**Background**
A consumer garden brand wants a robotic lawn mower for private lawns of up to 1,500 m². It works alone inside a buried boundary wire and returns to the brand's existing charging station. Owners are not technicians: they carry it, rinse it and change its blades themselves. A contract maker of garden machines builds it. The maker moulds plastics, has a small metal shop and assembles by hand with screwdrivers and small presses. Tools must pay back within three years.

**Goals**
- Cut 280 mm wide, at a height set by hand from 30 to 40 mm.
- Run for 3 hours on a charge and travel at 0.5 m/s or more.
- Climb a 15° slope.
- Sense an obstacle anywhere within 60° either side of straight ahead, at a push below 30 N.
- Volume: 10,000 a year.
- Factory cost: at most €190, without station and wire.

**Constraints**
- At most 660 mm long, 590 mm wide and 280 mm high, to pass garden gates and low benches.
- At most 16 kg, so that one person can carry it.
- The station makes contact with two round-nosed pins, 10 mm thick, 100 mm apart and 104 mm above the ground. They must stand at least 15 mm proud of the surface round them.
- Safety to EN 50636-2-107. The blades stop within 2 s of the stop button, of a lift of 10 mm at either end, or of a roll-over. A key must disable the machine.
- It lives outdoors from spring to autumn in sun, rain, wet grass and fertiliser dust, and must withstand splashing from all sides (IPX4).
- It must survive running into a wall at full speed.

---

## What the lawn asks of the drives

I size at the 16 kg limit. On 15°, gravity takes 16 × 9.81 × sin 15° = 41 N. Rolling in grass, at an assumed 0.15 of the force square to the slope, takes 23 N. On wheels of 120 mm radius that is 64 × 0.12 / 2 = 3.8 N m each. Travel at 0.5 m/s needs 40 rpm.

A 42 mm planetary gear motor rated 5 N m and 60 rpm covers this. The driver limits it to 6.4 N m, so both wheels push at most 2 × 6.4 / 0.12 = 107 N. Skirt and bumper must live with that force.

At 0.5 m/s a 280 mm cut sweeps 0.28 × 0.5 × 3,600 = 504 m² an hour, before overlap.

## Fitting cutter, batteries and drives into one tub

| Choice | Taken | Alternative, and why it loses |
|---|---|---|
| Steering | Two driven rear wheels, two castors | One motor and a steered axle: needs an actuator and cannot turn on the spot at the wire |
| Energy | Two 12.8 V, 10 Ah lithium iron phosphate blocks, 2.4 kg | Lead blocks of the same size: cheaper, but 4.8 kg, and of their 173 Wh only about three quarters come out at this rate, which is 2.4 h at 55 W |
| Cutter | Disc with two swinging blades | Rigid 280 mm bar: a stone's shock goes straight into the shaft |
| Obstacle sensing | Separate bumper round the nose | Floating shell: it could not be screwed down on a seal against rain |

Batteries, motors and castors come to 5.6 kg, which leaves 10.4 kg for the rest. In series the blocks give 25.6 V, which the drivers bring down to the motors' 24 V.

The cutter motor stands between the batteries, with 6 mm from each block to its housing. The wheel motors lie in line across the tub behind them, 24 mm apart at the cans. The castors limit the cutter from outside: they sweep to about 150 mm from its axis, and the blade skirt has a radius of 147 mm.

## Keeping the wheel's load off the gearbox

Half the estimated 12 kg on one wheel is 59 N, acting 53 mm outside the outer bearing. A small gearbox is not made for that overhang, so the axle gets two ball bearings of its own, 20 mm apart. The outer one, a 6002, carries 59 × 73 / 20 = 215 N. The inner one, a 6804, carries 59 × 53 / 20 = 156 N. Both are small beside the static ratings of about 2,800 and 2,300 N.

Just outside the outer bearing the 14.9 mm axle sees 59 N × 48.5 mm = 2.9 N m, or 9 MPa. A 5 mm cross pin drives the wheel. At 6.4 N m it presses on the plastic hub with about 8 MPa over its projected area.

An M6 set screw on the motor shaft's flat joins motor and axle. Its 4 mm tip has a lever of only 2 mm, so 6.4 N m can load it with 3,200 N. This is the joint I trust least. If its clamping force, still to be worked out, is lower, the axle's bore needs a flat.

Cross walls before and behind the drives tie the tub's side walls, which would otherwise splay under the wheels.

## Cutting 280 mm and stopping in 2 seconds

The blade corners run at 140 mm radius. A 60 W motor at 3,000 rpm gives 60 / 314 = 0.19 N m and drives the disc directly.

The 2 s stop decides the disc's material. In 2 mm aluminium, disc and blades have about 0.9 × 10⁻³ kg m², so they need 0.9 × 10⁻³ × 314 / 2 = 0.14 N m of average braking. A steel disc of the same shape raises that to 0.30 N m, half as much again as the motor's rated torque. A relay puts 1 ohm across the motor to brake it.

For height, I slide the whole motor in its cup rather than lift the chassis. The cup runs in a bored drum with 0.25 mm of clearance over 58 mm, so it tilts at most 0.25°. An M6 screw, turned from below, moves it 1 mm a turn and holds by itself. The skirt moves with the cup and stays 5 mm below the blades.

## A bumper that feels lightly and hits hard

At 0.75 m/s, the motors' full speed, 12 kg carries 3.4 J. Springs light enough to feel a push cannot absorb that. Each is of 0.9 mm wire with five active coils: 70,000 × 0.9⁴ / (8 × 13.1³ × 5) = 0.51 N/mm. Over 6 mm, two of them take 0.06 J. The springs therefore only sense, and ribs then pass the blow to the tub. If the stop takes 4 ms, the force is 12 × 0.75 / 0.004 = 2,250 N, and it enters through the charging pins.

The bumper has three pieces. The middle one slides 6 mm and carries the pins. The side ones swing 2.5° about pivots hidden behind it, so their faces work a switch right up to the seams.

## Materials and how they are made

At 10,000 a year, 30,000 mowers share the moulds and blanking dies in three years; payback is not yet costed. Bearing seats are bored afterwards, because a moulded bore does not hold a bearing fit. PA6 swells in the damp, so the 0.02 mm press must be worked out for wet parts, or PBT-GF30 used.

| Pieces | Material | Process and what it asks |
|---|---|---|
| Shell, tub, bumper | ASA, for sun and rain | Moulded; about 3 mm walls, draft, slides under the fenders |
| Motor mounts, bearing caps | PA6-GF30 | Moulded, seats bored |
| Motor cup | PBT-GF30, which hardly swells in the damp | Moulded with two slides |
| Wheels, blade shield | PP | Moulded |
| Axles | Stainless steel 303 | Turned, cross-drilled |
| Blade hub | Aluminium 6061-T6 | Turned |
| Cutter disc | Aluminium 5052-H32 | Blanked in one stroke |
| Blades | Stainless steel 420 | Blanked, hardened, ground |
| Stone guard | Stainless steel 304, 3 mm | Blanked, bent once |
| Drive and motor gaskets | NBR | Die cut |

Motors, castors, batteries, switches, display, bearings and seals are bought.

## Wires, water and air

The nose's leads pass one slit grommet. The charging pins' leads and the sensor board's cable run back along the side walls in screwed clips, over the cross walls to the main board. A foam strip seals shell to tub, lip seals close the axles and an O-ring closes the cup. A closed tub that warms and cools would draw water in past its seals, so two breather plugs sit in the floor and two high under the fenders.

The key feeds the 5 V supply and the motor relay's coil. The stop button opens that coil, and only a new start from the keypad closes it again.

## Building and servicing it

1. Rear-wall controls.
2. Drives, built aside and bolted in from outside.
3. Stone guard, whose flange lies above the shield, then height screw, motor cup, hub and shield.
4. Castors, switches and bumper.
5. Boards, cables and batteries.
6. Seal and wheels.
7. Shell with its keypad, on six screws from below.
8. Cutter disc last, on three screws.

To change the blades, the owner takes the disc off from below, as their nuts lie above it. Six screws open the shell for the batteries.

## Check against the brief

| Target | Verdict |
|---|---|
| 660 × 590 × 280 mm | Met: 591 × 529 × 250 over pins, bumper and fenders |
| 16 kg | Met on an estimate of 12 kg; to be weighed |
| 280 mm cut, 30 to 40 mm high | Met by the blades' circle and height; to be tested in grass, which the stone guard bends down to 25 mm just ahead of them |
| 15° slope | To be tested: the motors have the torque, 2.9 N m at 12 kg against 5 rated, but the set screws are unproven, and the grip must be worked out from weighed axle loads |
| 0.5 m/s | To be tested; 0.75 m/s at the motors' 60 rpm |
| 3 hours | To be tested, as the 55 W average has yet to be measured. It needs 55 × 3 = 165 Wh. The blocks hold 2 × 12.8 × 10 = 256 Wh; if ageing leaves 80% of that and 90% of the rest is drawn, 184 Wh are usable, for 3.3 h |
| 1,500 m² | To be tested; takes several charges with overlap |
| Obstacle sensing | Covers 72° each side. The springs need 12 N in the middle and about 20 N at the seams; switches and seals add to that, to be tested; more than 2.8 N at a side plunger asks for softer springs |
| Stop on a 10 mm lift | Nose: the castor switches let go after about 5 mm at the stems, which is 5 × 388 / 236 = 8.2 mm at the bumper, measured from the rear axle; 2 mm lower, they would let go only at 7 × 388 / 236 = 11.5 mm, so mounting and the switches' differential travel may cost 1 mm together. To be tested, also for false stops where one castor sinks into a hollow. Tail: missed, as only the tilt sensor reacts, and it must allow a 15° slope; the wheel drives must be free to drop and open a switch in time, which asks for new mounts and seals and a lower floor beneath them, and is to be tested too |
| EN 50636-2-107, stop in 2 s, roll-over, key | To be tested |
| Station pins | Met: 10 thick, 100 apart, 104 high, 18 proud at their inner edges against 15; the bumper's middle lies only 14.5 behind their tips, so the buyer must confirm the station's shape there |
| IPX4, rinsing, sun, fertiliser | To be tested; if water passes the castor stems' plain bushes, they need seals, and if zinc-plated parts outside corrode, stainless steel |
| Wall at full speed | Missed by the sum at 4 ms: with both pins touching, their seats see about 30 MPa, but one hit alone sees 60, above ASA's yield of about 45. The pins need wider shoulders, then a test |
| €190 at 10,000 a year, tools paid back in three years | Not costed; stock castors and moulded bearing housings serve it, lithium, the stone guard and dropping wheel drives do not |

Two more risks stay open. No bumper covers the tail, where only the wheel motors' current tells of an obstacle. The controller therefore backs the mower slowly, only as far as it has just come, at a lower current limit, to be found by test, that still lets it back up a 15° slope. And a stone that met the skirt squarely at full speed could push it onto the blades for an instant, as only about 4 mm separates them. A steel guard under the tub is meant to take that blow: it is 220 mm wide, stands 10 mm ahead of the skirt and reaches down to 25 mm above the ground, as low as the skirt ever goes. But 2,250 N at its lower edge puts 2,250 × 63 / 330 = 430 MPa on the bend, about twice the steel's yield, so it needs stiffening; its strength and its effect on the cut then have to be tested. Between guard and castors a stone can still meet the skirt at a slant, which is to be tested too, and the skirt's edge stiffened if it gives.

The dropping wheel drives, the pins' wider shoulders and the stiffer guard are not in the model that follows yet; I hold its release until they are.

design.py (build123d, millimetres) builds the pieces and their assembly, and ends with product, the parts list, where each made piece names the folder of its shop programs. Its other words: bodies: what moves as one, the first standing still; joins: how the copies of a body hold; joints: a tree, each at 0 in the pose drawn; stops: copies that meet at the end of a range; couples: gears, screws, belts and cables; followers: pushed along until they touch; rolls: how it runs on the floor; springs: their two ends; cables: drawn only; order: each copy with the way it comes from, and how far; show: about six seconds of the product at work; along: threaded on before the wire is fixed; yearly: how many are made in a year; spec: the ratings, loads, sizes and flows of such a product; drives: what moves each axis; tools: tool points with their payload. Part 1 of 3:

FILE: design.py
import functools
import math

from build123d import *


# ---- main sizes: origin on the floor under the rear axle, nose toward -y
WALL = 3
AXLE_Z = 120
SEAM_Z = 123  # lower edge of the shell
NOSE_Y = -110  # centre of the nose's arc, and the cutter's axis
NOSE_R = 268
TAIL_Y = -56  # centre of the rear wall's arc
TAIL_R = 244
SIDE_X = 159
SKIRT_DRAFT = 1
WING_EDGE = [(SIDE_X, -110), (207, -158), (275, -202)]  # rear edge of each wing, an arc
WING_TOP = [(0, 168), (150, 165), (270, 157)]  # radius, height
WING_ROUND = 20

# ---- shell
CROWN_Y, CROWN_Z = -20, 238
CROWN_FRONT_R, CROWN_REAR_R = 960, 510
BROW_Y, BROW_END = -295, (-375, 153)  # where the crown turns down to the nose
FOOT_Z = 163
SPINE = [  # x, y of the spine's foot on the wings; x, y, z of its shoulder
    (0, -351, 0, -336, 183), (46, -338, 41, -323, 189), (81, -302, 70, -291, 200), (121, -233, 96, -226, 216), (147, -165, 108, -160, 228),
    (162, -110, 115, -108, 234), (179, -30, 126, -30, 238), (187, 60, 132, 60, 231), (193, 140, 147, 140, 213), (198, 220, 163, 220, 193)]
SHOULDER_BEVEL, SHOULDER_ROUND, FOOT_ROUND, EDGE_ROUND = 7, 8, 5, 3.5
DECK = [(-40, 243, 1), (20, 232, 2), (70, 220, 8), (110, 208, 22), (137, 197, 29), (160, 185, 29), (178, 173, 25), (200, 153, 22)]  # y, z, sweep at the ends
DECK_HALF = 140
SCOOP = [(88, 22), (104, 85), (121, 145), (138, 205)]  # inner edge of each rail, at the crown
SCOOP_LEAN = 22
KEYPAD_Y, KEYPAD_Z, KEYPAD_TILT = 65, 225, 11  # middle of the LCD
KEYPAD = [(0, -52), (30, -49), (52, -41), (67, -25), (79, 1), (85, 25), (83, 39), (73, 49), (43, 58), (0, 62)]  # half outline, in its own plane
PLINTH_RIM, PLINTH_SPREAD, PLINTH_H, PLINTH_ROUND = 4, 13, 24, 3
RIDGES = [((0, 147, 185), (60, 137, 187.5), (101, 116, 190)), ((0, 161, 177), (55, 152, 179), (96, 131, 182))]  # middle, flank, end of each ridge's core
RIDGE_R = 9
POCKET_Y, POCKET_Z, POCKET_W, POCKET_L = 167, 172, 24, 17
PANEL = [(38, -298), (54, -268), (63, -238), (68, -200), (67, -165), (64, -122), (63, -74), (69, -27), (81, 19)]  # side of the top panel
PANEL_TIP_Y, PANEL_BACK_Y = -310.5, -29
PANEL_T, RECESS_DEEP, RECESS_GAP = 2, 1.4, 8
CHEVRONS = [(29, -48), (21, -71), (17, -94)]  # half width, y of the rear corners
CHEVRON_W, CHEVRON_SWEEP = 8, 0.22
FENDER_X, FENDER_STEP_X, FENDER_R = 231, 196, 127.2
FENDER_DOME = [(FENDER_STEP_X, 128.4), (187, 129.2), (175, 123), (163, 107), (156, 94), (150, 89), (136, 88)]  # x, radius
FENDER_LINING = [(FENDER_X + 60, 125.2), (190, 124), (177, 119.7), (165.5, 105.3), (158.4, 92.2), (151, 86.1), (132, 85)]
FENDER_END = [(140, 72), (183, 103), (FENDER_X, 103.5)]  # rear end in plan
FENDER_CORNER = 14

SHELL_SCREWS = [(120, -300, 142), (210, -190, 141.5), (128, 95, 205)]  # x, y, height at which shell and chassis meet, on each side
SHELL_SPRUE, SPRUE_HOLE = (0, -150), 6  # drilled away, under the top panel
HIGH_VENT_Z, VENT_HOLE = 196, 12  # under each fender, and two in the floor: the tub breathes here, not past its seals
ELECTRODE_X = 5
GASKET_T, GASKET_FITTED = 1, 0.85  # of the drives' and the electrodes' flat rubber seals, 40 Shore A
M4_CLEAR = 4.5
BOSS_D, PILOT_D = 8.4, 3.4  # for 4.2 tapping screws
POST_D, POST_PILOT = 6.2, 2.3  # for 2.9 tapping screws
PEG_D, PEG_PILOT = 4.8, 1.7  # for 2.2 tapping screws
CORE_DRAFT = 0.6  # of bosses, ribs and pins

# ---- keypad, in its own plane
KEYPAD_SUNK, KEYPAD_T, KEYPAD_LEDGE = 0.8, 2.3, 5
KEYPAD_BACK = 0.05 - KEYPAD_SUNK
WINDOW_W, WINDOW_H, WINDOW_T, WINDOW_CORNER = 74, 42, 1, 2
KEYS = [(54, -16), (-30, 45), (30, 45), (0, 45), (54, 16)]  # two red, blue, green, violet
KEY_D = 13.5
KEY_WEB_D, KEY_RIM_D = 15.5, 17.6  # a thin web joins each key to its rim, which is bonded behind the keypad
LCD_FRONT, LCD_HOLES, LCD_FRAME_H = -9, (88, 65), 7.6  # 12864 module, 93 x 70
LCD_GASKET, LCD_GASKET_HOLE, LCD_GASKET_T = (82, 49, 2), (72, 40, 1), 1  # length, width, corner; keeps dust and damp from behind the window
LCD_HEADER = (16, -32.5)
BOARD_T, BOARD_CORNER, BOARD_HOLE = 1.6, 3, 3.2
HEADER_BAR, SOCKET_H, TACT_H = 2.5, 3.5, 11  # the LCD plugs into the key board
KEY_BOARD_TOP = LCD_FRONT - BOARD_T - HEADER_BAR - SOCKET_H
KEY_BOARD = [(0, -43.5), (18, -43.5), (46, -36.5), (60, -22), (70, 2), (72, 36), (40, 51), (0, 54)]
KEY_BOARD_HOLES = [(0, -38.7), (62, 0), (-62, 0), (15, 45), (-15, 45)]
KEY_BOARD_PLUGS = {"J1": (-25, 8, 0), "J2": (8, 24, 0)}  # to the main board, to the rain electrodes

# ---- chassis
FLOOR_Z = 91
FLOOR_TOP = FLOOR_Z + WALL
TUB_INSET, TUB_DRAFT = 6.8, 1
RIM = [(-400, 138), (-100, 138), (-52, 158), (52, 158), (100, 140), (210, 140)]  # y, z of the wall's top
SEAL_SQUEEZE, SEAL_H = 0.9, 6
RIB_T, RIB_H = 1.8, 9
STEP_R, STEP_Y, STEP_Z = 256, -244, 123.2  # behind the bumper the wall steps in to this radius and flat, from the nose's centre
BULKHEAD_Y, BULKHEAD_TOP, BULKHEAD_T = 38, 140, 2.3  # a cross wall before and behind the drives ties the two side walls
BEAM_Y, BEAM_TOP = -204, 120  # a cross wall that carries batteries and cutter to the castors
RIBS = [((-151, 121), (151, 121)), ((-140, -267), (140, -267)), ((0, -168), (0, -267)), ((0, -70), (0, BULKHEAD_Y)), ((80, -192), (80, -267)), ((-80, -192), (-80, -267))]
TIES = [((113, -128), (163.6, -128)), ((113, -170), (208.7, -170)), ((0, -192), (45, -192)), ((39, NOSE_Y), (45, NOSE_Y))]  # ribs that hang each battery bay on the wall and the drum
GUSSETS, GUSSET_R, GUSSET_TOP = (19.5, 23.5, 29, 52, 60.5), (238, 254.5), 116  # angles round the nose, behind the bumper's buffers
WALL_RIBS, WALL_RIB_H = (28, 52), 5.5  # x of the ribs behind the charging pins
VENT = (24, -54)  # on each side; the left one is where the sprue is drilled away
CONTROL_Z = 107
CONTROLS = {"stop": (22.5, 16.2, 15), "socket": (15, 16.2, 15), "fuse": (-15, 12.2, 11.2), "key": (-22.5, 12.2, 11.2)}  # angle on the rear wall; double-D panel cut-out: diameter, flats
GROMMET_Z, GROMMET_HOLE, GROMMET_BORE = 108.5, 16, 5.2  # the nose leads' plugs pass this hole
CLIPS = [(136, -85, 180), (-136, -85, 0), (112, -232, 180), (-112, -232, 0)]  # x, y of the cables, way to the screw
CLIP_Z, CLIP_D, CLIP_T, CLIP_REACH = 107, 6, 1.2, 11

# ---- wheel drives; lengths run outward along the axle
MOTOR_FACE_X = 129
GEARBOX_D, GEARBOX_L, CAN_L, GEARBOX_BOSS, GEARBOX_PCD = 42, 50, 67, 25, 32
PAD_X, PAD_H = 153.3, 64
FLANGE_H, FLANGE_W, FLANGE_CORNER, FLANGE_BOLTS = 56, 72, 8, (26, 58)
MOUNT_D, MOUNT_HOLE = 47, 47.6
MOUNT_END_X = PAD_X + GASKET_FITTED + WALL
CAP_X = MOUNT_END_X + GASKET_FITTED
BEARING_X, BEARING_D, BEARING_W, BEARING_PRESS = 154, 32, 9, 0.02  # ball bearing 6002, in a seat bored to N7
BACK_BEARING_X, BACK_BEARING_W, BACK_SEAT_D = 135, 7, 20.01  # ball bearing 6804, in a seat bored to H7: the pair keeps the wheel's moment off the gearbox
SPIGOT_X, SPIGOT_D = 151.5, 38  # centres the bearing cap in the motor mount
SEAL_X, LIP_SEAL_D, LIP_SEAL_W = 165, 26, 7  # rotary shaft seal, DIN 3760
AXLE_X, AXLE_D, COLLAR_D, JOURNAL_X, JOURNAL_D = BACK_BEARING_X, 14.92, 23, 196, 11.95  # h11 under the seal, so that the bearing slides over it
SEAT_D, SHOULDER_D = 15.01, 19  # k6 under the bearing, whose inner ring alone meets the shoulder
MOTOR_SHAFT_D, MOTOR_SHAFT_FLAT, SOCKET_DEEP = 8, 3, 17.5
SET_SCREW_X, SET_SCREW_D, KEY_HOLE_D = 146.5, 6, 6.2
DRIVE_PIN_X, DRIVE_PIN_D, DRIVE_PIN_L = 201.5, 5, 28
PIN_SLOT_L, PIN_SEAT_W = DRIVE_PIN_L + 4, 13.5  # the wheel's seat for the drive pin; a ring ties its ends, so that the torque does not spread the slot
END_THREAD_DEEP = 10
WHEEL_X, WHEEL_W, WHEEL_R, WHEEL_PHASE = 191, 41, 110, -19
SPIKE_ROWS, SPIKE_STEP, SPIKE_LANES, SPIKE_D = 15, 7, (9.5, 20.5, 31.5), 6.6
SPOKES, WINDOW_APEX, WINDOW_R, WINDOW_ANGLE, WINDOW_BOTTOM = 5, 25, 95, 34, 14
CAP_LEG_W, CAP_LEG_T, CAP_BARB, CAP_NOTCH = 14, 2, 0.7, (8, 1)  # two legs hook the hub cap behind the wheel's floor; a notch takes a screwdriver
FINGER_DRAFT = 3  # of the mould's fingers behind the spikes
HUB_FLOOR, HUB_RECESS_D, HUB_FACE, CAP_D, WHEEL_BORE = 28, 54, 39, 60, 12
AXLE_END_X = WHEEL_X + HUB_FLOOR  # the wheel bolt clamps its washer on the steel

# ---- castors
CASTOR_X, CASTOR_Y, CASTOR_TRAIL = 169, -236, 28
CASTOR_D, CASTOR_W, CASTOR_H, CASTOR_HEAD = 63, 32, 90, 42
STEM_D, STEM_TOP, STEM_CONE, TOWER_TOP, DROP = 9.95, 138, 7.5, 113, 8  # at the end of its drop the cone still holds the lever aside
BUSH_D, TOWER_RIB_T = 12, 2.4
CLIP_GROOVE_Z = TOWER_TOP + 1 + DROP
LIFT_SWITCH_Z, LIFT_PRESSED = 131, 6  # the stem lets the lever go after 5 of its drop

# ---- V3 microswitch with a long lever
SWITCH_L, SWITCH_H, SWITCH_T, SWITCH_HOLE, SWITCH_HOLES = 27.8, 15.9, 10.3, 3.1, [(-11.1, 5.15), (11.1, -5.15)]
SWITCH_HINGE, LEVER_L, LEVER_FACE, LEVER_ARM = (-11.5, 8.2), 50, 0.9, 46.5  # it is pressed at LEVER_ARM
LEVER_SLOPE, LEVER_SWING = 6.9, 6.8  # it switches at 3.8 degrees, 2 mm before the end of its stroke here
SWITCH_TABS = {"common": (-9, -16), "closed": (21.9, 4.5), "open": (21.9, -1.5)}

# ---- bumper; angles run round the nose from straight ahead, x and y from the nose's centre
BUMPER_R, BUMPER_LIP_R, BUMPER_T = 278, 266.5, 2.7
BUMPER_LOW, BUMPER_TOP = 88.1, 122.4
BUMPER_SEAM, BUMPER_END, SEAM_GAP = 24, 72, 1.2
BUMPER_MID = (BUMPER_SEAM + BUMPER_END) / 2
BUMPER_STROKE, BUMPER_SWING = 6, 2.5  # the middle piece slides back; each side piece swings so many degrees, 9 at its tip
MIDDLE_PLATE_R, TONGUE = 262, [(47, -270), (47, -224), (20, -198)]  # the middle piece's bottom plate, which slides under the floor
RUNNER_X, RUNNER_Y, RUNNER_H = 12, (-208, -186), 0.6  # under the floor, they hold the tongue level
SIDE_PLATE_R, CASTOR_ROOM = 232, 30  # a side piece's bottom plate
STUD_D, STUD_LOW, STUD_TOP, SLOT_W = 8, 88, 102.5, 8.6
MIDDLE_STUD = (36, -234)  # x, y
PIVOT_STUD, GUIDE_STUD, STOP_STUD = (15, 242), (42, 246), (66, 246)  # angle, radius; the pivot lies behind the middle piece, so that all of a side piece's face works its switch
MIDDLE_BUFFERS, SIDE_BUFFERS = {80: 0, 100: 1.1}, {-85: 0.8, -48: 0.5, -16: 0, 16: 0, 55: 0, 95: 0}  # x of the ribs that pass a knock to the chassis wall: gap left at the stroke's end
BUFFER_T, BUFFER_Z, BUFFER_L, PIN_WEBS = 1.8, (90, 121), 30, (22, 60)  # a web above and below each charging pin does the same
PLUNGER_X, PLUNGER_Z, PLUNGER_REACH, PLUNGER_GAP = 70, 108, 8, 0.8  # its tip stands so far within the wall's outside, and so far off the lever
PLUNGER_HOLE, PLUNGER_DRIFT = 7.5, 1.1  # half of what a side piece's plunger moves sideways
SPRING_D, SPRING_WIRE, SPRING_FITTED, SPRING_FREE, SPIGOT_H = 14, 0.9, 18.5, 26, 1.5
SLEEVE_D, SLEEVE_BORE, SLEEVE_FITTED = 11, 4, SPRING_FITTED - SPIGOT_H  # sponge sleeve that seals the plunger's hole, 20 long when free
PIN_X, PIN_Z, PIN_D, PIN_L, PIN_BOSS_D = 50, 104, 10, 23, 15
PIN_SEAT_Y, PIN_SEAT_T = -269.5, 4.5
PIN_NECK_D, PIN_NECK_L, PIN_THREAD_L = 7, 4.6, 9.4  # the nut clamps the terminal on the brass neck, not on the plastic
EYE_X, EYE_Z, EYE_SEAT_Y = 5, 105, -268

# ---- cutter, drawn at its highest
CUT_Z, CUT_RANGE = 40, 10  # it cuts 280 wide, 30 to 40 high
BLADE_T, BLADE_W, BLADE_PIVOT_R, BLADE_TAIL, BLADE_BEVEL = 1.5, 22, 80, 11, 25  # each blade swings on its screw, and gives way to a stone
BLADE_TIP, BLADE_HOLE, BLADE_SHOULDER = 139.6, 8.3, (8, 1.8)
DISC_D, DISC_T, DISC_PORT_D, DISC_HOLE, HUB_PCD = 184, 2, 30, 5.2, 25  # light, so that the brake stops it within 2 s
HUB_D, HUB_FLANGE, HUB_BOSS_D, HUB_L, HUB_PILOT_D, HUB_SET_Z = 34, 7, 19, 18, 14, 12
DISC_Z = CUT_Z + BLADE_SHOULDER[1]
HUB_Z = DISC_Z + DISC_T
CUTTER_FACE_Z, CUTTER_D, CUTTER_L, CUTTER_PCD, CUTTER_BOSS = 68, 63, 95, 50, 25
CUTTER_GASKET_T, CUTTER_GASKET_FITTED = 2, 1.6
CUP_Z, CUP_D, CUP_TOP = CUTTER_FACE_Z - CUTTER_GASKET_FITTED - WALL, 74, 156
DRUM_D, DRUM_CORED, DRUM_LOW, DRUM_WAIST, DRUM_TOP = 74.25, 73.4, 70, 100, 130  # bored straight, it holds the cup within a quarter of a degree
EAR_REACH, EAR_Z, EAR_D, INSERT_D, INSERT_L = 52, DRUM_TOP + CUT_RANGE + 1, 16, 8, 12.7
RING_Z, RING_D, RING_CORD, RING_GROOVE = 86, 70, 2.5, 3.4  # seals the cup in its drum
SHIELD_R, SHIELD_LOW, SHIELD_T, SHIELD_PORT_D = 147, CUT_Z - 5, 2.4, 17  # its skirt reaches 5 below the blades
SHIELD_RING_R, SPACER_D = 42.4, 8  # spacers carry the motor screws' force past shield, cup and gasket
SHIELD_RIBS, SHIELD_RIB_H, SHIELD_RIB_R = 16, 18, SHIELD_R - 1.5  # they run out over the shoulder, and hold the skirt off the blades when it meets a stone
HEIGHT_BOSS_TOP, DRAG_GAP = 100, 0.3  # a wave washer, 0.6 high when free, keeps the height screw set and its head on the seal; the nut is backed off to this gap
WAVE_D, WAVE_BORE, WAVE_T = 12, 6.4, 0.15
GUARD_Y, GUARD_BACK_Y, GUARD_HALF, GUARD_T, GUARD_LOW = -270, -212, 110, 3, SHIELD_LOW - CUT_RANGE  # a plate under the floor, bent down ahead of the skirt to keep stones off it
GUARD_SCREWS, GUARD_BOSS_TOP = [(x, y) for x in (-80, 0, 80) for y in (-255, -220)], 104  # on the floor's ribs

# ---- batteries and boards
BATTERY = (65, 151, 94)  # lithium iron phosphate block, 12.8 V 10 Ah
BATTERY_X, BATTERY_Y, BATTERY_TAB = 79, -115, (22, 66)
PAD_SIZE, PAD_T, PAD_FITTED = (60, 24, 2), 3, 2  # length, width, corner
STRAP_T, STRAP_W, STRAP_HALF, STRAP_FOOT_Z, STRAP_SCREW_X, STRAP_END, STRAP_BEND = 2, 30, 113.5, 106, 126, 133, 2
STRAP_HOLE = 4.8
STRAP_TOP = FLOOR_TOP + BATTERY[2] + PAD_FITTED
BOARD_Z = 106
MAIN_BOARD, MAIN_Y = (200, 84), 84
MAIN_HOLES = [(x, y) for x in (-95, 0, 95) for y in (-37, 37)]
MAIN_PLUGS = {"J1": (-82, 31, 0), "J2": (-10, 34, 0), "J3": (16, -34, 0), "J4": (-18, -34, 0), "J5": (-78, -34, 0),
              "J6": (-26, 34, 0), "J7": (-44, 34, 0), "J8": (93, 0, 90), "J9": (68, 35, 0), "J10": (-61, 35, 0)}
SENSOR_BOARD, SENSOR_Y = (190, 40), -282
SENSOR_HOLES = [(-90, 15), (90, 15), (-32, -15), (32, -15)]
SENSOR_PLUGS = {"J1": (20, 13, 0), "J2": (74, 13, 0), "J3": (-74, 13, 0), "J4": (58, 13, 0), "J5": (-58, 13, 0), "J6": (12, -13, 0), "J7": (56, -13, 0), "J8": (-56, -13, 0)}

BATTERY_PLUG, POWER_PLUG, SIGNAL_PLUG = (5, 5.2, 18, 5.2), (3.96, 8.5, 16.5, 3.9), (2.5, 5.75, 9.8, 4.9)  # XT30, JST VH and XH: pitch, depth, height when mated, length beyond the pins
BATTERY_PIN_HOLE, POWER_PIN_HOLE = 1.8, 1.7
POWER_PLUGS = ("J3", "J4", "J5", "J6", "J7")  # of the main board
SWITCH_PLUGS = ("J2", "J3", "J7", "J8", "J4", "J5")  # of the sensor board: the four bump switches, the two lift switches
tan = lambda degrees: math.tan(math.radians(degrees))
sin = lambda degrees: math.sin(math.radians(degrees))
cos = lambda degrees: math.cos(math.radians(degrees))
MID_MIN = (Align.CENTER, Align.CENTER, Align.MIN)
MID_MAX = (Align.CENTER, Align.CENTER, Align.MAX)
SIDES = (1, -1)  # the mower's left, its right
UP, DOWN = (0, 0, 1), (0, 0, -1)
KEYPAD_PLANE = Plane((0, KEYPAD_Y, KEYPAD_Z), x_dir=(1, 0, 0), z_dir=(0, sin(KEYPAD_TILT), cos(KEYPAD_TILT)))


def both_sides(points):
    """A half outline that starts on the centre line, with its mirror image before it."""
    return [(-p[0], *p[1:]) for p in points[:0:-1]] + list(points)


def shifted(points, by):
    """Points of a curve, each moved to the left of its way."""
    moved = []
    for k, (x, y) in enumerate(points):
        (x0, y0), (x1, y1) = points[max(k - 1, 0)], points[min(k + 1, len(points) - 1)]
        run = math.hypot(x1 - x0, y1 - y0)
        moved.append((x - by * (y1 - y0) / run, y + by * (x1 - x0) / run))
    return moved


def at(origin, z=UP, x=None):
    return (Plane(origin, z_dir=z) if x is None else Plane(origin, x_dir=x, z_dir=z)).location


def outward(angle):
    return Vector(sin(angle), -cos(angle), 0)


def on_nose(angle, radius, z):
    return Vector(0, NOSE_Y, z) + outward(angle) * radius


def tub_inset(z):
    """How far the chassis wall's outside lies within the shell's outline."""
    return TUB_INSET - (z - FLOOR_Z) * tan(TUB_DRAFT)


def step_lean(z):
    return (z - FLOOR_Z) * tan(TUB_DRAFT)


def on_nose_wall(angle, z):
    return at(on_nose(angle, STEP_R + step_lean(z), z), outward(angle) - Vector(0, 0, tan(TUB_DRAFT)))


def on_nose_flat(x, z):
    return at((x, NOSE_Y + STEP_Y - step_lean(z), z), (0, -1, -tan(TUB_DRAFT)), (1, 0, 0))


def on_skirt(side):
    return at((side * (SIDE_X - (HIGH_VENT_Z - SEAM_Z) * tan(SKIRT_DRAFT)), 0, HIGH_VENT_Z), (side, 0, tan(SKIRT_DRAFT)))


def on_rear_wall(name):
    way = outward(180 - CONTROLS[name][0])
    return at(Vector(0, TAIL_Y, CONTROL_Z) + way * (TAIL_R - tub_inset(CONTROL_Z)), way - Vector(0, 0, tan(TUB_DRAFT)), way.cross(Vector(UP)))


def on_axle(side, x, turn=0):
    """On the rear axle: z runs outward, x is up before the turn."""
    return at((side * x, 0, AXLE_Z), (side, 0, 0), UP) * Rot(0, 0, turn)


def cone(z0, d0, z1, d1, x=0, y=0):
    """A round boss, pin or hole along z, with its draft."""
    if z0 > z1:
        z0, d0, z1, d1 = z1, d1, z0, d0
    base = Plane((x, y, z0))
    return Solid.make_cylinder(d0 / 2, z1 - z0, base) if d0 == d1 else Solid.make_cone(d0 / 2, d1 / 2, z1 - z0, base)


def drafted(tip, d, root, x=0, y=0):
    """A boss or core pin that is d across at its tip and grows toward its root."""
    return cone(tip, d, root, d + 2 * abs(tip - root) * tan(CORE_DRAFT), x, y)


def turned(*outline):
    """A solid of revolution about z from (diameter, z) corners."""
    with BuildPart() as body:
        with BuildSketch(Plane.XZ):
            Polygon(*[(d / 2, z) for d, z in outline], align=None)
        revolve(axis=Axis.Z)
    return body.part


def rib(a, b, root, tip, thick=RIB_T):
    """A drafted web from a to b in plan, between two heights."""
    run = Vector(*b) - Vector(*a)
    with BuildPart() as web:
        with BuildSketch(Plane((*a, 0), x_dir=Vector(UP).cross(run), z_dir=run)):
            top = thick / 2 - abs(tip - root) * tan(CORE_DRAFT)
            corners = [(-thick / 2, root), (thick / 2, root), (top, tip), (-top, tip)]
            Polygon(*(corners if tip > root else corners[::-1]), align=None)
        extrude(amount=run.length, dir=run)
    return web.part


def plan_outline(inset, nose_r=NOSE_R, corner=7):
    """The body seen from above, at the shell's lower edge."""
    with BuildSketch() as half:
        with Locations((0, NOSE_Y)):
            Circle(nose_r)
        with BuildSketch(mode=Mode.PRIVATE) as well:
            with BuildLine():
                ThreePointArc(*WING_EDGE)
                Polyline(WING_EDGE[-1], (400, WING_EDGE[-1][1]), (400, 300), (SIDE_X, 300), WING_EDGE[0])
            make_face()
        with Locations((0, TAIL_Y)):
            Circle(TAIL_R)
        add(well.sketch, mode=Mode.SUBTRACT)
        add(mirror(well.sketch, Plane.YZ, mode=Mode.PRIVATE), mode=Mode.SUBTRACT)
        if inset:
            offset(amount=-inset, kind=Kind.INTERSECTION)
        fillet(half.vertices().filter_by(lambda v: abs(v.X) > SIDE_X - 25), corner)
    return half.sketch


def plan_prism(inset):
    with BuildPart() as prism:
        with BuildSketch(Plane.XY.offset(SEAM_Z)):
            add(plan_outline(inset, NOSE_R + 4, 7 - inset))
        extrude(amount=135, taper=SKIRT_DRAFT)
    return prism.part


def crown(inset):
    """All that lies under the spine's top."""
    brow = (BROW_Y, CROWN_Z - CROWN_FRONT_R + math.sqrt(CROWN_FRONT_R**2 - (BROW_Y - CROWN_Y) ** 2))
    slope = math.degrees(math.asin((CROWN_Y - BROW_Y) / CROWN_FRONT_R))
    with BuildPart() as under:
        with BuildSketch(Plane.YZ):
            with BuildLine():
                top = (CROWN_Y, CROWN_Z)
                TangentArc(top, brow, tangent=(-1, 0))
                TangentArc(brow, BROW_END, tangent=(-cos(slope), -sin(slope)))
                tail = (CROWN_Y + CROWN_REAR_R * sin(30), CROWN_Z - CROWN_REAR_R * (1 - cos(30)))
                TangentArc(top, tail, tangent=(1, 0))
                Polyline(BROW_END, (BROW_END[0], 60), (tail[0], 60), tail)
            make_face()
            if inset:
                offset(amount=-inset, kind=Kind.INTERSECTION)
        extrude(amount=260, both=True)
    return under.part


def spine(inset):
    """The raised middle of the shell, with sloping flanks and a bevel round its shoulders."""
    rows = both_sides([(r[0], r[1]) for r in SPINE])
    inward = [(b[0] - a[0], b[1] - a[1]) for a, b in zip(rows, shifted(rows, inset * 1.24))]
    tops = both_sides([r[2:] for r in SPINE])
    with BuildPart() as body:
        for z in (SEAM_Z - 4, CROWN_Z + 6):
            way = [(z - FOOT_Z) / (t[2] - FOOT_Z) for t in tops]
            points = [(f[0] + (t[0] - f[0]) * k + i[0], f[1] + (t[1] - f[1]) * k + i[1]) for f, t, k, i in zip(rows, tops, way, inward)]
            with BuildSketch(Plane.XY.offset(z)):
                with BuildLine():
                    add(Edge.make_spline([Vector(p) for p in points], parameters=[sum(math.dist(a, b) for a, b in zip(rows[:k], rows[1:k + 1])) for k in range(len(rows))]))
                    Line(points[-1], points[0])
                make_face()
        loft(ruled=True)
        add(crown(inset * 1.2) - Box(900, 900, 300), mode=Mode.INTERSECT)
        shoulder = lambda: [e for e in body.edges() if e.geom_type == GeomType.BSPLINE and e.bounding_box().min.Z > 155 and e.bounding_box().size.Y > 20]
        chamfer(shoulder(), SHOULDER_BEVEL - inset / 3)
        fillet(shoulder(), SHOULDER_ROUND - inset)
    return body.part


def wing(inset):
    """The low deck round the nose, as a full disc."""
    with BuildPart() as disc:
        with BuildSketch(Plane.XZ.shift_origin((0, 0, 0)).offset(-NOSE_Y)) as profile:
            with BuildLine():
                top = [(r, z - inset) for r, z in WING_TOP]
                ThreePointArc(*top)
                Polyline(top[0], (0, SEAM_Z - 4), (top[-1][0], SEAM_Z - 4), top[-1])
            make_face()
            edge = NOSE_R - inset
            Polygon((0, SEAM_Z - 4), (edge + 4 * tan(SKIRT_DRAFT), SEAM_Z - 4), (edge - 60 * tan(SKIRT_DRAFT), SEAM_Z + 60), (0, SEAM_Z + 60), align=None, mode=Mode.INTERSECT)
            fillet(profile.vertices().filter_by(lambda v: v.X > 100 and v.Y > SEAM_Z), WING_ROUND - inset)
        revolve(axis=Axis((0, NOSE_Y, 0), (0, 0, 1)))
    return disc.part.rotate(Axis((0, NOSE_Y, 0), (0, 0, 1)), 90)


def drum(profile):
    """A solid of revolution about the rear axle, over the left wheel; profile: edges from its outer end inward."""
    with BuildPart() as body:
        with BuildSketch(Plane.XY.offset(AXLE_Z)):
            with BuildLine():
                add(profile)
                a, b = profile[0] @ 0, profile[-1] @ 1
                Polyline(a, (a.X, 0), (b.X, 0), b)
            make_face()
        revolve(axis=Axis((0, 0, AXLE_Z), (1, 0, 0)), revolution_arc=180)
    return body.part


def fender_drum():
    band = [(FENDER_X, FENDER_R), (FENDER_STEP_X, FENDER_R + 0.4)]
    return drum([Edge.make_line(*band), Edge.make_line(band[1], FENDER_DOME[0]), Edge.make_spline([Vector(p) for p in FENDER_DOME])])


def lining_drum(grow=0):
    """What lies under the fender."""
    a, b, *rest = [(x, r + grow) for x, r in FENDER_LINING]
    return drum([Edge.make_line(a, b), Edge.make_spline([Vector(p) for p in (b, *rest)], tangents=[Vector(-1, -0.01), Vector(-1, 0)])])


def fender():
    """The left fender, filled, with its two outer corners rounded."""
    with BuildPart() as body:
        add(fender_drum())
        with BuildSketch(Plane.XY.offset(SEAM_Z)) as plan:
            Polygon((130, -140), (FENDER_X + 0.8, -140), (FENDER_X + 0.8, FENDER_END[2][1]), FENDER_END[1], FENDER_END[0], (130, FENDER_END[0][1]), align=None)
            fillet(plan.vertices().filter_by(lambda v: v.Y > 90 and v.X > 200), FENDER_CORNER)
            fillet(plan.vertices().filter_by(lambda v: v.Y > 90 and v.X < 200), 30)
        extrude(amount=135, taper=SKIRT_DRAFT, mode=Mode.INTERSECT)
        with BuildSketch(Plane.XZ.offset(100)):
            Polygon((FENDER_X - FENDER_CORNER, SEAM_Z - 1), (FENDER_X + 2, SEAM_Z - 1), (FENDER_X + 2, SEAM_Z + FENDER_CORNER), (FENDER_X - FENDER_CORNER, SEAM_Z + FENDER_CORNER), align=None)
            with Locations((FENDER_X + 1.5 - FENDER_CORNER, SEAM_Z + FENDER_CORNER - 0.5)):
                Circle(FENDER_CORNER + 0.2, mode=Mode.SUBTRACT)
        extrude(amount=40, mode=Mode.SUBTRACT)
    return body.part


def scoop(inset):
    """What is taken from the spine between the two rails, down to the rear deck."""
    with BuildPart() as cut:
        for z in (CROWN_Z + 12, 150):
            with BuildSketch(Plane.XY.offset(z)):
                with BuildLine():
                    side = [(x + inset * 1.1 - (crown_z(y) - z) * tan(SCOOP_LEAN), y) for x, y in SCOOP]
                    lead = (z - CROWN_Z) * -0.1 - inset * 1.1
                    side[0] = (side[0][0], side[0][1] + lead)
                    other = [(-x, y) for x, y in side]
                    Spline(side)
                    Line(side[-1], other[-1])
                    Spline(other[::-1])
                    ThreePointArc(other[0], (0, PANEL_BACK_Y + 4 + lead), side[0])
                make_face()
        loft(ruled=True)
        add(deck(inset), mode=Mode.SUBTRACT)
    return cut.part


def crown_z(y):
    radius = CROWN_FRONT_R if y < CROWN_Y else CROWN_REAR_R
    return CROWN_Z - radius + math.sqrt(radius**2 - (y - CROWN_Y) ** 2)


def deck(inset):
    """All that lies under the rear deck: its contours are arcs."""
    line = shifted([(y, z) for y, z, _ in DECK], -inset)
    with BuildPart() as under:
        for x in (-1, -0.5, 0, 0.5, 1):
            with BuildSketch(Plane.YZ.offset(x * DECK_HALF * 1.1)):
                with BuildLine():
                    points = [(y - row[2] * (x * 1.1) ** 2, z) for (y, z), row in zip(line, DECK)] + [(235, 100)]
                    add(Edge.make_spline([Vector(p) for p in points], parameters=[0, 60, 110, 152, 181, 207, 229, 259, 325]))
                    Polyline(points[-1], (-45, 100), points[0])
                make_face()
        loft()
    return under.part


def keypad_outline(grow):
    with BuildSketch() as outline:
        with BuildLine():
            ring = both_sides(KEYPAD)[1:]
            moved = shifted([ring[-1], *ring, ring[0]], -grow)[1:-1]
            moved = moved[-1:] + moved[:-1]
            add(Edge.make_spline([Vector(p) for p in moved], periodic=True, parameters=list(range(len(moved) + 1))))
        make_face()
    return outline.sketch


def keypad_solid(top, bottom, top_grow, bottom_grow):
    with BuildPart() as body:
        for level, grow in ((top, top_grow), (bottom, bottom_grow)):
            with BuildSketch(KEYPAD_PLANE.offset(level)):
                add(keypad_outline(grow))
        loft(ruled=True)
    return body.part


def ridge(row, inset):
    middle, flank, end = row
    path = Edge.make_spline([Vector(p) for p in both_sides([middle, flank, end])])
    with BuildPart() as bead:
        with BuildSketch(Plane(path @ 0, z_dir=path % 0)):
            Circle(RIDGE_R - inset)
        sweep(path=path)
    return bead.part


def rain_pocket(inset):
    with BuildPart() as pocket:
        with BuildSketch(Plane.XY.offset(POCKET_Z - inset)):
            with Locations((0, POCKET_Y + 6)):
                RectangleRounded(POCKET_W + 2 * inset, POCKET_L + 12 + 2 * inset, 4 + inset)
        extrude(amount=24, taper=-10)
        fillet(pocket.edges().group_by(Axis.Z)[0], 2.5 + inset)
    return pocket.part


@functools.cache
def skin(inset):
    """The shell as one filled body without its fenders; with the wall as inset, the room under it."""
    with BuildPart() as body:
        add(spine(inset))
        add(scoop(inset), mode=Mode.SUBTRACT)
        add(wing(inset))
        if not inset:
            fillet([e for e in body.edges() if e.length > 500 and abs((e @ 0.5).Z - FOOT_Z) < 6 and (e @ 0.5).Y < SPINE[1][1]], FOOT_ROUND)
        with Locations((0, 60, SEAM_Z - 4)):
            Box(360, 320, 33, align=MID_MIN)
        add(plan_prism(inset), mode=Mode.INTERSECT)
        if not inset:
            fillet([e for e in body.edges() if (e @ 0.5).Z > 152 and abs(math.hypot((e @ 0.5).X, (e @ 0.5).Y - TAIL_Y) - TAIL_R) < 2.5 and e.bounding_box().min.Z > 152], EDGE_ROUND)
        add(keypad_solid(-inset * 1.15, -PLINTH_H, PLINTH_RIM - inset * 0.6, PLINTH_RIM + PLINTH_SPREAD - inset * 1.15))
        if not inset:  # the plinth's rim
            fillet([e for e in body.edges() if e.is_closed and abs(KEYPAD_PLANE.to_local_coords(e @ 0).Z) < 0.01], PLINTH_ROUND)
        for row in RIDGES:
            add(ridge(row, inset))
        add(rain_pocket(inset), mode=Mode.SUBTRACT)
    return body.part


def panel_outline(grow, tip_grow):
    with BuildSketch() as outline:
        with BuildLine():
            side = shifted(PANEL, -grow)
            side[0] = shifted(PANEL, -tip_grow)[0][0], PANEL[0][1] - tip_grow
            side[-1] = side[-1][0], side[-1][1] + grow
            other = [(-x, y) for x, y in side]
            Spline(side)
            ThreePointArc(side[-1], (0, PANEL_BACK_Y + grow * 4), other[-1])
            Spline(other)
            Polyline(other[0], *[(x, PANEL_TIP_Y - tip_grow) for x in (-2, 2)], side[0])
        make_face()
    return outline.sketch


# ---- the shell and what it carries
def panel_prism(grow, tip_grow):
    with BuildPart() as prism:
        with BuildSketch(Plane.XY.offset(185)):
            add(panel_outline(grow, tip_grow))
        extrude(amount=60)
    return prism.part


def chevrons(grow):
    with BuildPart() as prisms:
        for half, y in CHEVRONS:
            for level, more in ((crown_z(y) - 4, grow + 0.3), (crown_z(y) + 2, grow - 0.3)):
                with BuildSketch(Plane.XY.offset(level)) as bar:
                    x, back, front, sweep_ = half + more, y + more, y - CHEVRON_W - more, half * CHEVRON_SWEEP
                    Polygon((-x, back), (-x, front), (0, front - sweep_), (x, front), (x, back), (0, back - sweep_), align=None)
                    fillet(bar.vertices(), 1.5)
            loft(ruled=True)
    return prisms.part


def axle_notch():
    """The opening in the shell's left skirt that the drive's flange stands in."""
    with BuildPart() as notch:
        with BuildSketch(Plane.YZ.offset(SIDE_X - 8)) as face:
            half, top = FLANGE_W / 2 + 1.5, AXLE_Z + FLANGE_H / 2 + 1.5
            Polygon((-half - 2, SEAM_Z - 6), (half + 2, SEAM_Z - 6), (half, top), (-half, top), align=None)
            fillet(face.vertices().group_by(Axis.Y)[-1], 6)
        extrude(amount=10)
    return notch.part


def keypad_opening():
    return keypad_solid(1, -6, 0.8 - KEYPAD_LEDGE, -0.8 - KEYPAD_LEDGE)


def shell_room():
    """What the core forms: the inside of the body and of the fenders' roots."""
    root = lining_drum() & plan_prism(WALL)
    return skin(WALL) + root + mirror(root, Plane.YZ)


@functools.cache
def moulded_shell():
    arch = fender() - (lining_drum() - plan_prism(0))
    with BuildPart() as shell:
        add(skin(0))
        add([arch, mirror(arch, Plane.YZ, mode=Mode.PRIVATE)])
        add(panel_prism(RECESS_GAP, 3) - crown(RECESS_DEEP) - (chevrons(0) & crown(-1)), mode=Mode.SUBTRACT)
        add(keypad_solid(1, -KEYPAD_SUNK, 1, 0.3), mode=Mode.SUBTRACT)
        add(shell_room(), mode=Mode.SUBTRACT)
        add([keypad_opening(), axle_notch(), mirror(axle_notch(), Plane.YZ, mode=Mode.PRIVATE)], mode=Mode.SUBTRACT)
        for x, y, z in SHELL_SCREWS:  # screw bosses
            add([drafted(z, BOSS_D, z + 17.2, s * x, y) for s in SIDES])
            add([drafted(z + 15, PILOT_D - 0.2, z - 1, s * x, y) for s in SIDES], mode=Mode.SUBTRACT)
        add([cone(POCKET_Z - 5, 4.2, POCKET_Z + 1, 4.4, s * ELECTRODE_X, POCKET_Y) for s in SIDES], mode=Mode.SUBTRACT)
    return shell.part


def make_shell():
    with BuildPart() as shell:
        add(moulded_shell())
        add(cone(CROWN_Z - 25, SPRUE_HOLE, CROWN_Z, SPRUE_HOLE, *SHELL_SPRUE), mode=Mode.SUBTRACT)
        add([on_skirt(s) * cone(-5, VENT_HOLE, 1, VENT_HOLE) for s in SIDES], mode=Mode.SUBTRACT)
    return shell.part


def make_top_panel():
    with BuildPart() as panel:
        add(panel_prism(0, 0))
        add(crown(RECESS_DEEP - PANEL_T), mode=Mode.INTERSECT)
        add(crown(RECESS_DEEP - 0.05), mode=Mode.SUBTRACT)
        add(chevrons(0.5), mode=Mode.SUBTRACT)
    return panel.part


def make_keypad():
    front = KEYPAD_BACK + KEYPAD_T
    with BuildPart() as pad:
        with BuildSketch(Plane.XY.offset(KEYPAD_BACK)):
            add(keypad_outline(0))
            RectangleRounded(WINDOW_W - 4, WINDOW_H - 4, 1, mode=Mode.SUBTRACT)
            with Locations(*KEYS):
                Circle(KEY_D / 2 + 0.25, mode=Mode.SUBTRACT)
        extrude(amount=KEYPAD_T)
        with BuildSketch(Plane.XY.offset(front)):
            RectangleRounded(WINDOW_W + 0.4, WINDOW_H + 0.4, WINDOW_CORNER + 0.2)
        extrude(amount=-WINDOW_T - 0.05, mode=Mode.SUBTRACT)
        for place in GridLocations(*LCD_HOLES, 2, 2).local_locations:  # posts for the LCD and the key board
            add(place * drafted(LCD_FRONT, PEG_D, KEYPAD_BACK + 0.5))
            add(place * drafted(KEYPAD_BACK - 0.2, PEG_PILOT - 0.1, LCD_FRONT - 0.5), mode=Mode.SUBTRACT)
        for x, y in KEY_BOARD_HOLES:
            add(drafted(KEY_BOARD_TOP, POST_D - 0.4, KEYPAD_BACK + 0.5, x, y))
            add(drafted(KEYPAD_BACK - 0.2, POST_PILOT - 0.2, KEY_BOARD_TOP - 0.5, x, y), mode=Mode.SUBTRACT)
    return pad.part


def make_window():
    with BuildPart() as pane:
        with BuildSketch():
            RectangleRounded(WINDOW_W, WINDOW_H, WINDOW_CORNER)
        extrude(amount=WINDOW_T)
    return pane.part


def make_lcd_gasket():
    with BuildPart() as gasket:
        with BuildSketch():
            RectangleRounded(*LCD_GASKET)
            RectangleRounded(*LCD_GASKET_HOLE, mode=Mode.SUBTRACT)
        extrude(amount=LCD_GASKET_T)
    return gasket.part


def make_key():
    top, stem = KEYPAD_T + 0.6, KEY_BOARD_TOP + TACT_H - KEYPAD_BACK
    with BuildPart() as key:
        add(turned((0, stem), (4, stem), (4.6, -1), (KEY_RIM_D, -1), (KEY_RIM_D, 0), (KEY_WEB_D, 0), (KEY_WEB_D - 0.4, -0.4), (KEY_D, -0.4), (KEY_D - 0.2, top), (0, top)))
        fillet(key.edges().group_by(Axis.Z)[-1], 0.8)
    return key.part


def board(outline, holes):
    with BuildPart() as laminate:
        with BuildSketch() as plan:
            Polygon(*outline, align=None)
            fillet(plan.vertices().filter_by(lambda v: abs(v.X) > 1), BOARD_CORNER)
            with Locations(*holes):
                Circle(BOARD_HOLE / 2, mode=Mode.SUBTRACT)
        extrude(amount=BOARD_T)
    return laminate.part


def rectangle(w, h):
    return [(-w / 2, -h / 2), (w / 2, -h / 2), (w / 2, h / 2), (-w / 2, h / 2)]


def make_key_board():
    return board(both_sides(KEY_BOARD)[1:], KEY_BOARD_HOLES)


def make_main_board():
    with BuildPart() as laminate:
        add(board(rectangle(*MAIN_BOARD), MAIN_HOLES))
        with Locations(*[MAIN_PLUGS[name][:2] for name in POWER_PLUGS]):
            with GridLocations(POWER_PLUG[0], 0, 2, 1):
                Hole(POWER_PIN_HOLE / 2)
        with Locations(MAIN_PLUGS["J1"][:2]):
            with GridLocations(BATTERY_PLUG[0], 0, 2, 1):
                Hole(BATTERY_PIN_HOLE / 2)
    return laminate.part


def make_sensor_board():
    return board(rectangle(*SENSOR_BOARD), SENSOR_HOLES)


# ---- chassis
def nose_wall(inset, low=FLOOR_Z - 5):
    """All that lies within the stepped-in wall, round the nose's centre."""
    with BuildPart() as body:
        add(cone(low, 2 * (STEP_R + step_lean(low) - inset), low + 50, 2 * (STEP_R + step_lean(low + 50) - inset)))
        split(bisect_by=Plane((0, STEP_Y + inset, FLOOR_Z), z_dir=(0, 1, tan(TUB_DRAFT))))
    return body.part


def tub_body(wall):
    """The chassis as a filled body up past its rim; with a wall, what lies inside it."""
    foot = 3.5 - wall * 0.8
    with BuildPart() as within:
        add(nose_wall(wall, FLOOR_Z + wall))
        fillet(within.edges().group_by(Axis.Z)[0], foot)
    with BuildPart() as step:
        with Locations((0, -50, STEP_Z + wall)):
            Box(600, 250, STEP_Z + wall - FLOOR_Z + 1, align=(Align.CENTER, Align.MAX, Align.MAX))
        add(within.part, mode=Mode.SUBTRACT)
    with BuildPart() as body:
        with BuildSketch(Plane.XY.offset(FLOOR_Z + wall)):
            add(plan_outline(tub_inset(FLOOR_Z + wall) + wall, corner=7 - wall))
        extrude(amount=75, taper=-TUB_DRAFT)
        fillet(body.edges().group_by(Axis.Z)[0], foot)
        add(Pos(0, NOSE_Y) * step.part, mode=Mode.SUBTRACT)
    return body.part


def below_rim(lower=0):
    with BuildPart() as body:
        with BuildSketch(Plane.YZ):
            Polygon((RIM[0][0], 40), (RIM[-1][0], 40), *[(y, z - lower) for y, z in RIM[::-1]], align=None)
        extrude(amount=300, both=True)
    return body.part


def drive_openings(side):
    """The holes in a side wall for the motor mount and its four bolts."""
    holes = [cone(-6, MOUNT_HOLE - 0.1, 2, MOUNT_HOLE + 0.1)] + [p * cone(-6, 4.4, 2, 4.6) for p in GridLocations(*FLANGE_BOLTS, 2, 2).local_locations]
    return [on_axle(side, PAD_X) * hole for hole in holes]


def double_d(d, flats, z0, z1):
    with BuildPart() as prism:
        with BuildSketch(Plane.XY.offset(z0)):
            Circle(d / 2)
            Rectangle(d + 1, flats, mode=Mode.INTERSECT)
        extrude(amount=z1 - z0)
    return prism.part


def control_opening(name, reach=6):
    """Its flats keep the control from turning; it is drawn straight back, and so is wider by the wall's slant."""
    angle, d, flats = CONTROLS[name]
    with BuildSketch() as cut_out:
        SlotOverall(d + WALL * tan(abs(angle)), d)
        Rectangle(2 * d, flats, mode=Mode.INTERSECT)
    with BuildPart() as opening:
        extrude(Pos(0, -6) * on_rear_wall(name) * Pos(0, 0, -WALL / 2) * cut_out.sketch, 6 + reach, (0, 1, 0))
    return opening.part


def drilled_walls():
    """Places and sizes of the holes that are drilled through the chassis wall."""
    return ([(on_nose_wall(s * (BUMPER_MID + math.degrees(PLUNGER_DRIFT / STEP_R)), PLUNGER_Z), PLUNGER_HOLE) for s in SIDES]
            + [(on_nose_flat(s * PLUNGER_X, PLUNGER_Z), PLUNGER_HOLE) for s in SIDES] + [(on_nose_flat(0, GROMMET_Z), GROMMET_HOLE)])


def plunger_stations():
    """Where each plunger meets the wall, its way outward and the way along its lever: left and right piece, then the middle one's two."""
    sides = [(on_nose_wall(s * BUMPER_MID, PLUNGER_Z).position, outward(s * BUMPER_MID), outward(s * (BUMPER_MID + 90))) for s in SIDES]
    return sides + [(on_nose_flat(s * PLUNGER_X, PLUNGER_Z).position, outward(0), Vector(s, 0, 0)) for s in SIDES]


def switch_place(touch, toward, along, pressed=0):
    """A microswitch that lies flat, with its lever's face at the point touch."""
    slope = LEVER_SLOPE - pressed
    face = (SWITCH_HINGE[0] + LEVER_ARM, SWITCH_HINGE[1] + LEVER_ARM * tan(slope) + LEVER_FACE / cos(slope))
    return at(touch, along.cross(toward), along) * Pos(-face[0], -face[1])


def clip_places():
    return [Pos(x, y, CLIP_Z) * Rot(0, 0, way) for x, y, way in CLIPS]


def stud_places():
    """Left, then right: the middle piece's stud, and a side piece's pivot, guide and stop."""
    return [p for s in SIDES for p in (Vector(s * MIDDLE_STUD[0], NOSE_Y + MIDDLE_STUD[1]), *[on_nose(s * angle, radius, 0) for angle, radius in (PIVOT_STUD, GUIDE_STUD, STOP_STUD)])]


BUMP_SWITCHES = [switch_place(p - way * (PLUNGER_REACH + PLUNGER_GAP), way, along) for p, way, along in plunger_stations()]
LIFT_SWITCHES = [switch_place((s * (CASTOR_X - STEM_D / 2), CASTOR_Y, LIFT_SWITCH_Z), Vector(s, 0, 0), Vector(0, -1, 0), LIFT_PRESSED) for s in SIDES]
SWITCH_PEGS = [(place * Pos(*hole)).position - Vector(0, 0, SWITCH_T / 2) for place in BUMP_SWITCHES + LIFT_SWITCHES for hole in SWITCH_HOLES]
BOARD_POSTS = [(x, y + MAIN_Y) for x, y in MAIN_HOLES] + [(x, y + SENSOR_Y) for x, y in SENSOR_HOLES]
HEIGHT_SCREW_Y = NOSE_Y - EAR_REACH

def tower_core():
    """A castor's bore as moulded, with a lead-in at each end."""
    mouth, d, middle = BUSH_D + 1, BUSH_D - 0.4, (FLOOR_Z + TOWER_TOP) / 2
    return turned((0, FLOOR_Z - 0.1), (mouth, FLOOR_Z - 0.1), (d, FLOOR_Z + 0.6), (d - 0.2, middle), (d, TOWER_TOP - 0.6), (mouth, TOWER_TOP + 0.1), (0, TOWER_TOP + 0.1))


@functools.cache
def moulded_chassis():
    root = FLOOR_TOP - 0.5
    solids, holes = [rib(a, b, root, FLOOR_TOP + RIB_H) for a, b in RIBS], []
    side = SIDE_X - tub_inset(FLOOR_Z) - WALL / 2
    solids += [rib((-side, s * BULKHEAD_Y), (side, s * BULKHEAD_Y), root, BULKHEAD_TOP, BULKHEAD_T) for s in SIDES]
    reach = math.sqrt((STEP_R - WALL / 2) ** 2 - (BEAM_Y - NOSE_Y) ** 2)
    solids.append(rib((-reach, BEAM_Y), (reach, BEAM_Y), root, BEAM_TOP, BULKHEAD_T))
    # the drum that the motor cup slides in, and the height screw's boss
    solids += [drafted(DRUM_TOP, DRUM_D + 5.6, root, 0, NOSE_Y), drafted(DRUM_LOW, DRUM_D + 5.6, FLOOR_Z + 0.5, 0, NOSE_Y), drafted(HEIGHT_BOSS_TOP, 12.4, root, 0, HEIGHT_SCREW_Y)]
    holes += [Pos(0, NOSE_Y) * turned((0, DRUM_LOW - 1), (DRUM_CORED + 0.6, DRUM_LOW - 1), (DRUM_CORED, DRUM_WAIST), (DRUM_CORED + 0.55, DRUM_TOP - 2), (DRUM_D + 2, DRUM_TOP + 0.2), (0, DRUM_TOP + 0.2)),
              drafted(HEIGHT_BOSS_TOP + 1, 6.2, FLOOR_Z - 1, 0, HEIGHT_SCREW_Y)]
    for s in SIDES:
        w, l = BATTERY[0] / 2 + 1.5, BATTERY[1] / 2 + 1.5  # battery bay
        x0, x1, y0, y1 = s * BATTERY_X - w, s * BATTERY_X + w, BATTERY_Y - l, -BULKHEAD_Y
        solids += [rib(a, b, root, FLOOR_TOP + 12, 2) for a, b in (((x0, y0), (x0, y1)), ((x1, y0), (x1, y1)), ((x0 - 0.5, y0), (x1 + 0.5, y0)))]
        solids += [rib((s * a[0], a[1]), (s * b[0], b[1]), root, FLOOR_TOP + RIB_H + 2) for a, b in TIES]
        solids += [rib(*[tuple(on_nose(s * angle, r, 0))[:2] for r in GUSSET_R], root, GUSSET_TOP) for angle in GUSSETS]
        flat = NOSE_Y + STEP_Y + WALL
        solids += [rib((s * x, flat - WALL / 2), (s * x, flat + WALL_RIB_H), root, STEP_Z) for x in WALL_RIBS]
        solids.append(rib(*[(s * RUNNER_X, NOSE_Y + y) for y in RUNNER_Y], FLOOR_Z + 0.5, FLOOR_Z - RUNNER_H, WALL))
        solids += [drafted(STRAP_FOOT_Z, BOSS_D, root, s * STRAP_SCREW_X, BATTERY_Y), drafted(TOWER_TOP, BUSH_D + 6, root, s * CASTOR_X, CASTOR_Y)]
        holes += [drafted(FLOOR_TOP - 0.5, PILOT_D - 0.2, STRAP_FOOT_Z + 1, s * STRAP_SCREW_X, BATTERY_Y), Pos(s * CASTOR_X, CASTOR_Y) * tower_core()]
        solids += [rib((s * (CASTOR_X + 7), CASTOR_Y), (s * (CASTOR_X + 34), CASTOR_Y), root, TOWER_TOP - 4, TOWER_RIB_T)]
        solids += [rib((s * CASTOR_X, CASTOR_Y + way * 7), (s * CASTOR_X, CASTOR_Y + reach), root, TOWER_TOP - 4, TOWER_RIB_T) for way, reach in ((1, BEAM_Y - CASTOR_Y), (-1, -24))]
        for x, y, z in SHELL_SCREWS:  # hollow pillars that the shell is screwed to from below
            solids.append(drafted(z, 13.6, root, s * x, y))
            holes += [drafted(z - WALL, 8.8, FLOOR_Z - 1, s * x, y), cone(z - WALL - 1, 4.7, z + 1, 4.5, s * x, y)]
    for p in stud_places():  # the bumper hangs under these bosses, on spacer sleeves
        solids.append(drafted(STUD_TOP, BOSS_D, root, p.X, p.Y))
        holes.append(drafted(STUD_TOP - 2, PILOT_D - 0.2, FLOOR_Z - 1, p.X, p.Y))
    for x, y in GUARD_SCREWS:
        solids.append(drafted(GUARD_BOSS_TOP, BOSS_D, root, x, y))
        holes.append(drafted(GUARD_BOSS_TOP - 2, PILOT_D - 0.2, FLOOR_Z - 1, x, y))
    for x, y in BOARD_POSTS:
        solids.append(drafted(BOARD_Z, POST_D, root, x, y))
        holes.append(drafted(FLOOR_TOP + 0.5, POST_PILOT - 0.2, BOARD_Z + 1, x, y))
    for p in [(place * Pos(CLIP_REACH, 0)).position for place in clip_places()]:
        solids.append(drafted(CLIP_Z, BOSS_D, root, p.X, p.Y))
        holes.append(drafted(FLOOR_TOP + 0.5, PILOT_D - 0.2, CLIP_Z + 1, p.X, p.Y))
    for a, b in zip(SWITCH_PEGS[::2], SWITCH_PEGS[1::2]):
        solids += [drafted(p.Z, POST_D - 0.4, root, p.X, p.Y) for p in (a, b)] + [rib((a.X, a.Y), (b.X, b.Y), root, a.Z - 1, 2.2)]
        holes += [drafted(p.Z - 8, POST_PILOT - 0.2, p.Z + 1, p.X, p.Y) for p in (a, b)]
    with BuildPart() as tub:
        add(tub_body(0))
        with Locations(*[(s * (PAD_X - 2), 0, FLOOR_Z) for s in SIDES]):  # square seats for the drives' gaskets
            Box(4, FLANGE_W + 2, PAD_H, align=MID_MIN)
        add(below_rim(), mode=Mode.INTERSECT)
        add(tub_body(WALL), mode=Mode.SUBTRACT)
        add(solids)
        add(holes + drive_openings(1) + drive_openings(-1) + [control_opening(name) for name in CONTROLS], mode=Mode.SUBTRACT)
    return tub.part


def make_chassis():
    with BuildPart() as tub:
        add(moulded_chassis())
        add([place * cone(-5, d, 2, d) for place, d in drilled_walls()] + [cone(FLOOR_Z - 1, VENT_HOLE, FLOOR_TOP + 1, VENT_HOLE, s * VENT[0], VENT[1]) for s in SIDES], mode=Mode.SUBTRACT)
        add([cone(FLOOR_Z, BUSH_D, TOWER_TOP, BUSH_D, s * CASTOR_X, CASTOR_Y) for s in SIDES], mode=Mode.SUBTRACT)  # reamed for the bushes
        add(cone(DRUM_LOW, DRUM_D, DRUM_TOP, DRUM_D, 0, NOSE_Y), mode=Mode.SUBTRACT)  # bored for the motor cup
    return tub.part


def make_cover_seal():
    with BuildPart() as strip:
        with BuildSketch(Plane.XY.offset(SEAM_Z)):
            add(plan_outline(WALL - SEAL_SQUEEZE, corner=7 - WALL + SEAL_SQUEEZE))
        extrude(amount=45, taper=SKIRT_DRAFT)
        add(below_rim(1), mode=Mode.INTERSECT)
        add([below_rim(1 + SEAL_H), tub_body(0)], mode=Mode.SUBTRACT)
    return strip.part


def make_battery_strap():
    with BuildPart() as strap:
        with BuildSketch(Plane.XZ) as side:
            x, t, low, high = STRAP_HALF, STRAP_T, STRAP_FOOT_Z - STRAP_TOP, 0
            half = [(STRAP_END, low), (STRAP_END, low + t), (x + t, low + t), (x + t, high + t)]
            inner = [(x, high), (x, low)]
            Polygon(*half, *[(-a, b) for a, b in half[::-1]], *[(-a, b) for a, b in inner[::-1]], *inner, align=None)
            for corner, radius in (((x, high), STRAP_BEND), ((x + t, low + t), STRAP_BEND), ((x + t, high + t), STRAP_BEND + t), ((x, low), STRAP_BEND + t)):
                fillet(side.vertices().filter_by(lambda v: math.dist((abs(v.X), v.Y), corner) < 0.01), radius)
        extrude(amount=STRAP_W / 2, both=True)
        add([cone(low - 1, STRAP_HOLE, low + 3, STRAP_HOLE, s * STRAP_SCREW_X) for s in SIDES], mode=Mode.SUBTRACT)
    return strap.part


def make_battery_pad():
    with BuildPart() as pad:
        with BuildSketch():
            RectangleRounded(*PAD_SIZE)
        extrude(amount=PAD_T)
    return pad.part


def make_stone_guard():
    """Its flange meets the floor at z 0."""
    t, low = GUARD_T, GUARD_LOW - FLOOR_Z
    with BuildPart() as guard:
        with BuildSketch(Plane.YZ.offset(-GUARD_HALF)) as side:
            Polygon((GUARD_Y, low), (GUARD_Y + t, low), (GUARD_Y + t, -t), (GUARD_BACK_Y, -t), (GUARD_BACK_Y, 0), (GUARD_Y, 0), align=None)
            for corner, radius in (((GUARD_Y + t, -t), t), ((GUARD_Y, 0), 2 * t)):
                fillet(side.vertices().filter_by(lambda v: math.dist((v.X, v.Y), corner) < 0.01), radius)
        extrude(amount=2 * GUARD_HALF)
        fillet(guard.edges().filter_by(Axis.Y).group_by(Axis.Z)[0], 10)
        add([cone(-t - 1, STRAP_HOLE, 1, STRAP_HOLE, x, y) for x, y in GUARD_SCREWS], mode=Mode.SUBTRACT)
    return guard.part


# ---- bumper: each piece is drawn round the nose's centre with its middle toward -y
def plate_top(r):
    """The bottom plate's top falls inward, for the core's draft."""
    return FLOOR_Z - (BUMPER_R - BUMPER_T - r) * tan(CORE_DRAFT + 0.05)


def bumper_channel(plan):
    """Face, top lip and bottom plate, cut to an outline in plan."""
    inner, reach, half_angle, t = BUMPER_R - BUMPER_T, 190, 45, BUMPER_T - 0.1
    top = lambda r: BUMPER_TOP + (BUMPER_R - r) * tan(CORE_DRAFT + 0.05)
    with BuildPart() as channel:
        with BuildSketch(Plane(origin=(0, 0, 0), x_dir=outward(-half_angle), z_dir=outward(-half_angle).cross(Vector(UP)))) as section:
            Polygon((reach, BUMPER_LOW), (BUMPER_R, BUMPER_LOW), (BUMPER_R, BUMPER_TOP), (BUMPER_LIP_R, top(BUMPER_LIP_R)), (BUMPER_LIP_R, top(BUMPER_LIP_R) - t),
                    (inner, top(inner) - t), (inner, plate_top(inner)), (reach, plate_top(reach)), align=None)
            fillet(section.vertices().filter_by(lambda v: v.X > BUMPER_R - 0.1), 2)
            chamfer(section.vertices().filter_by(lambda v: abs(v.X - inner) < 0.01), 0.5)
        revolve(axis=Axis.Z, revolution_arc=2 * half_angle)
        with BuildSketch(Plane.XY.offset(BUMPER_LOW - 1)):
            add(plan)
        extrude(amount=40, mode=Mode.INTERSECT)
    return channel.part
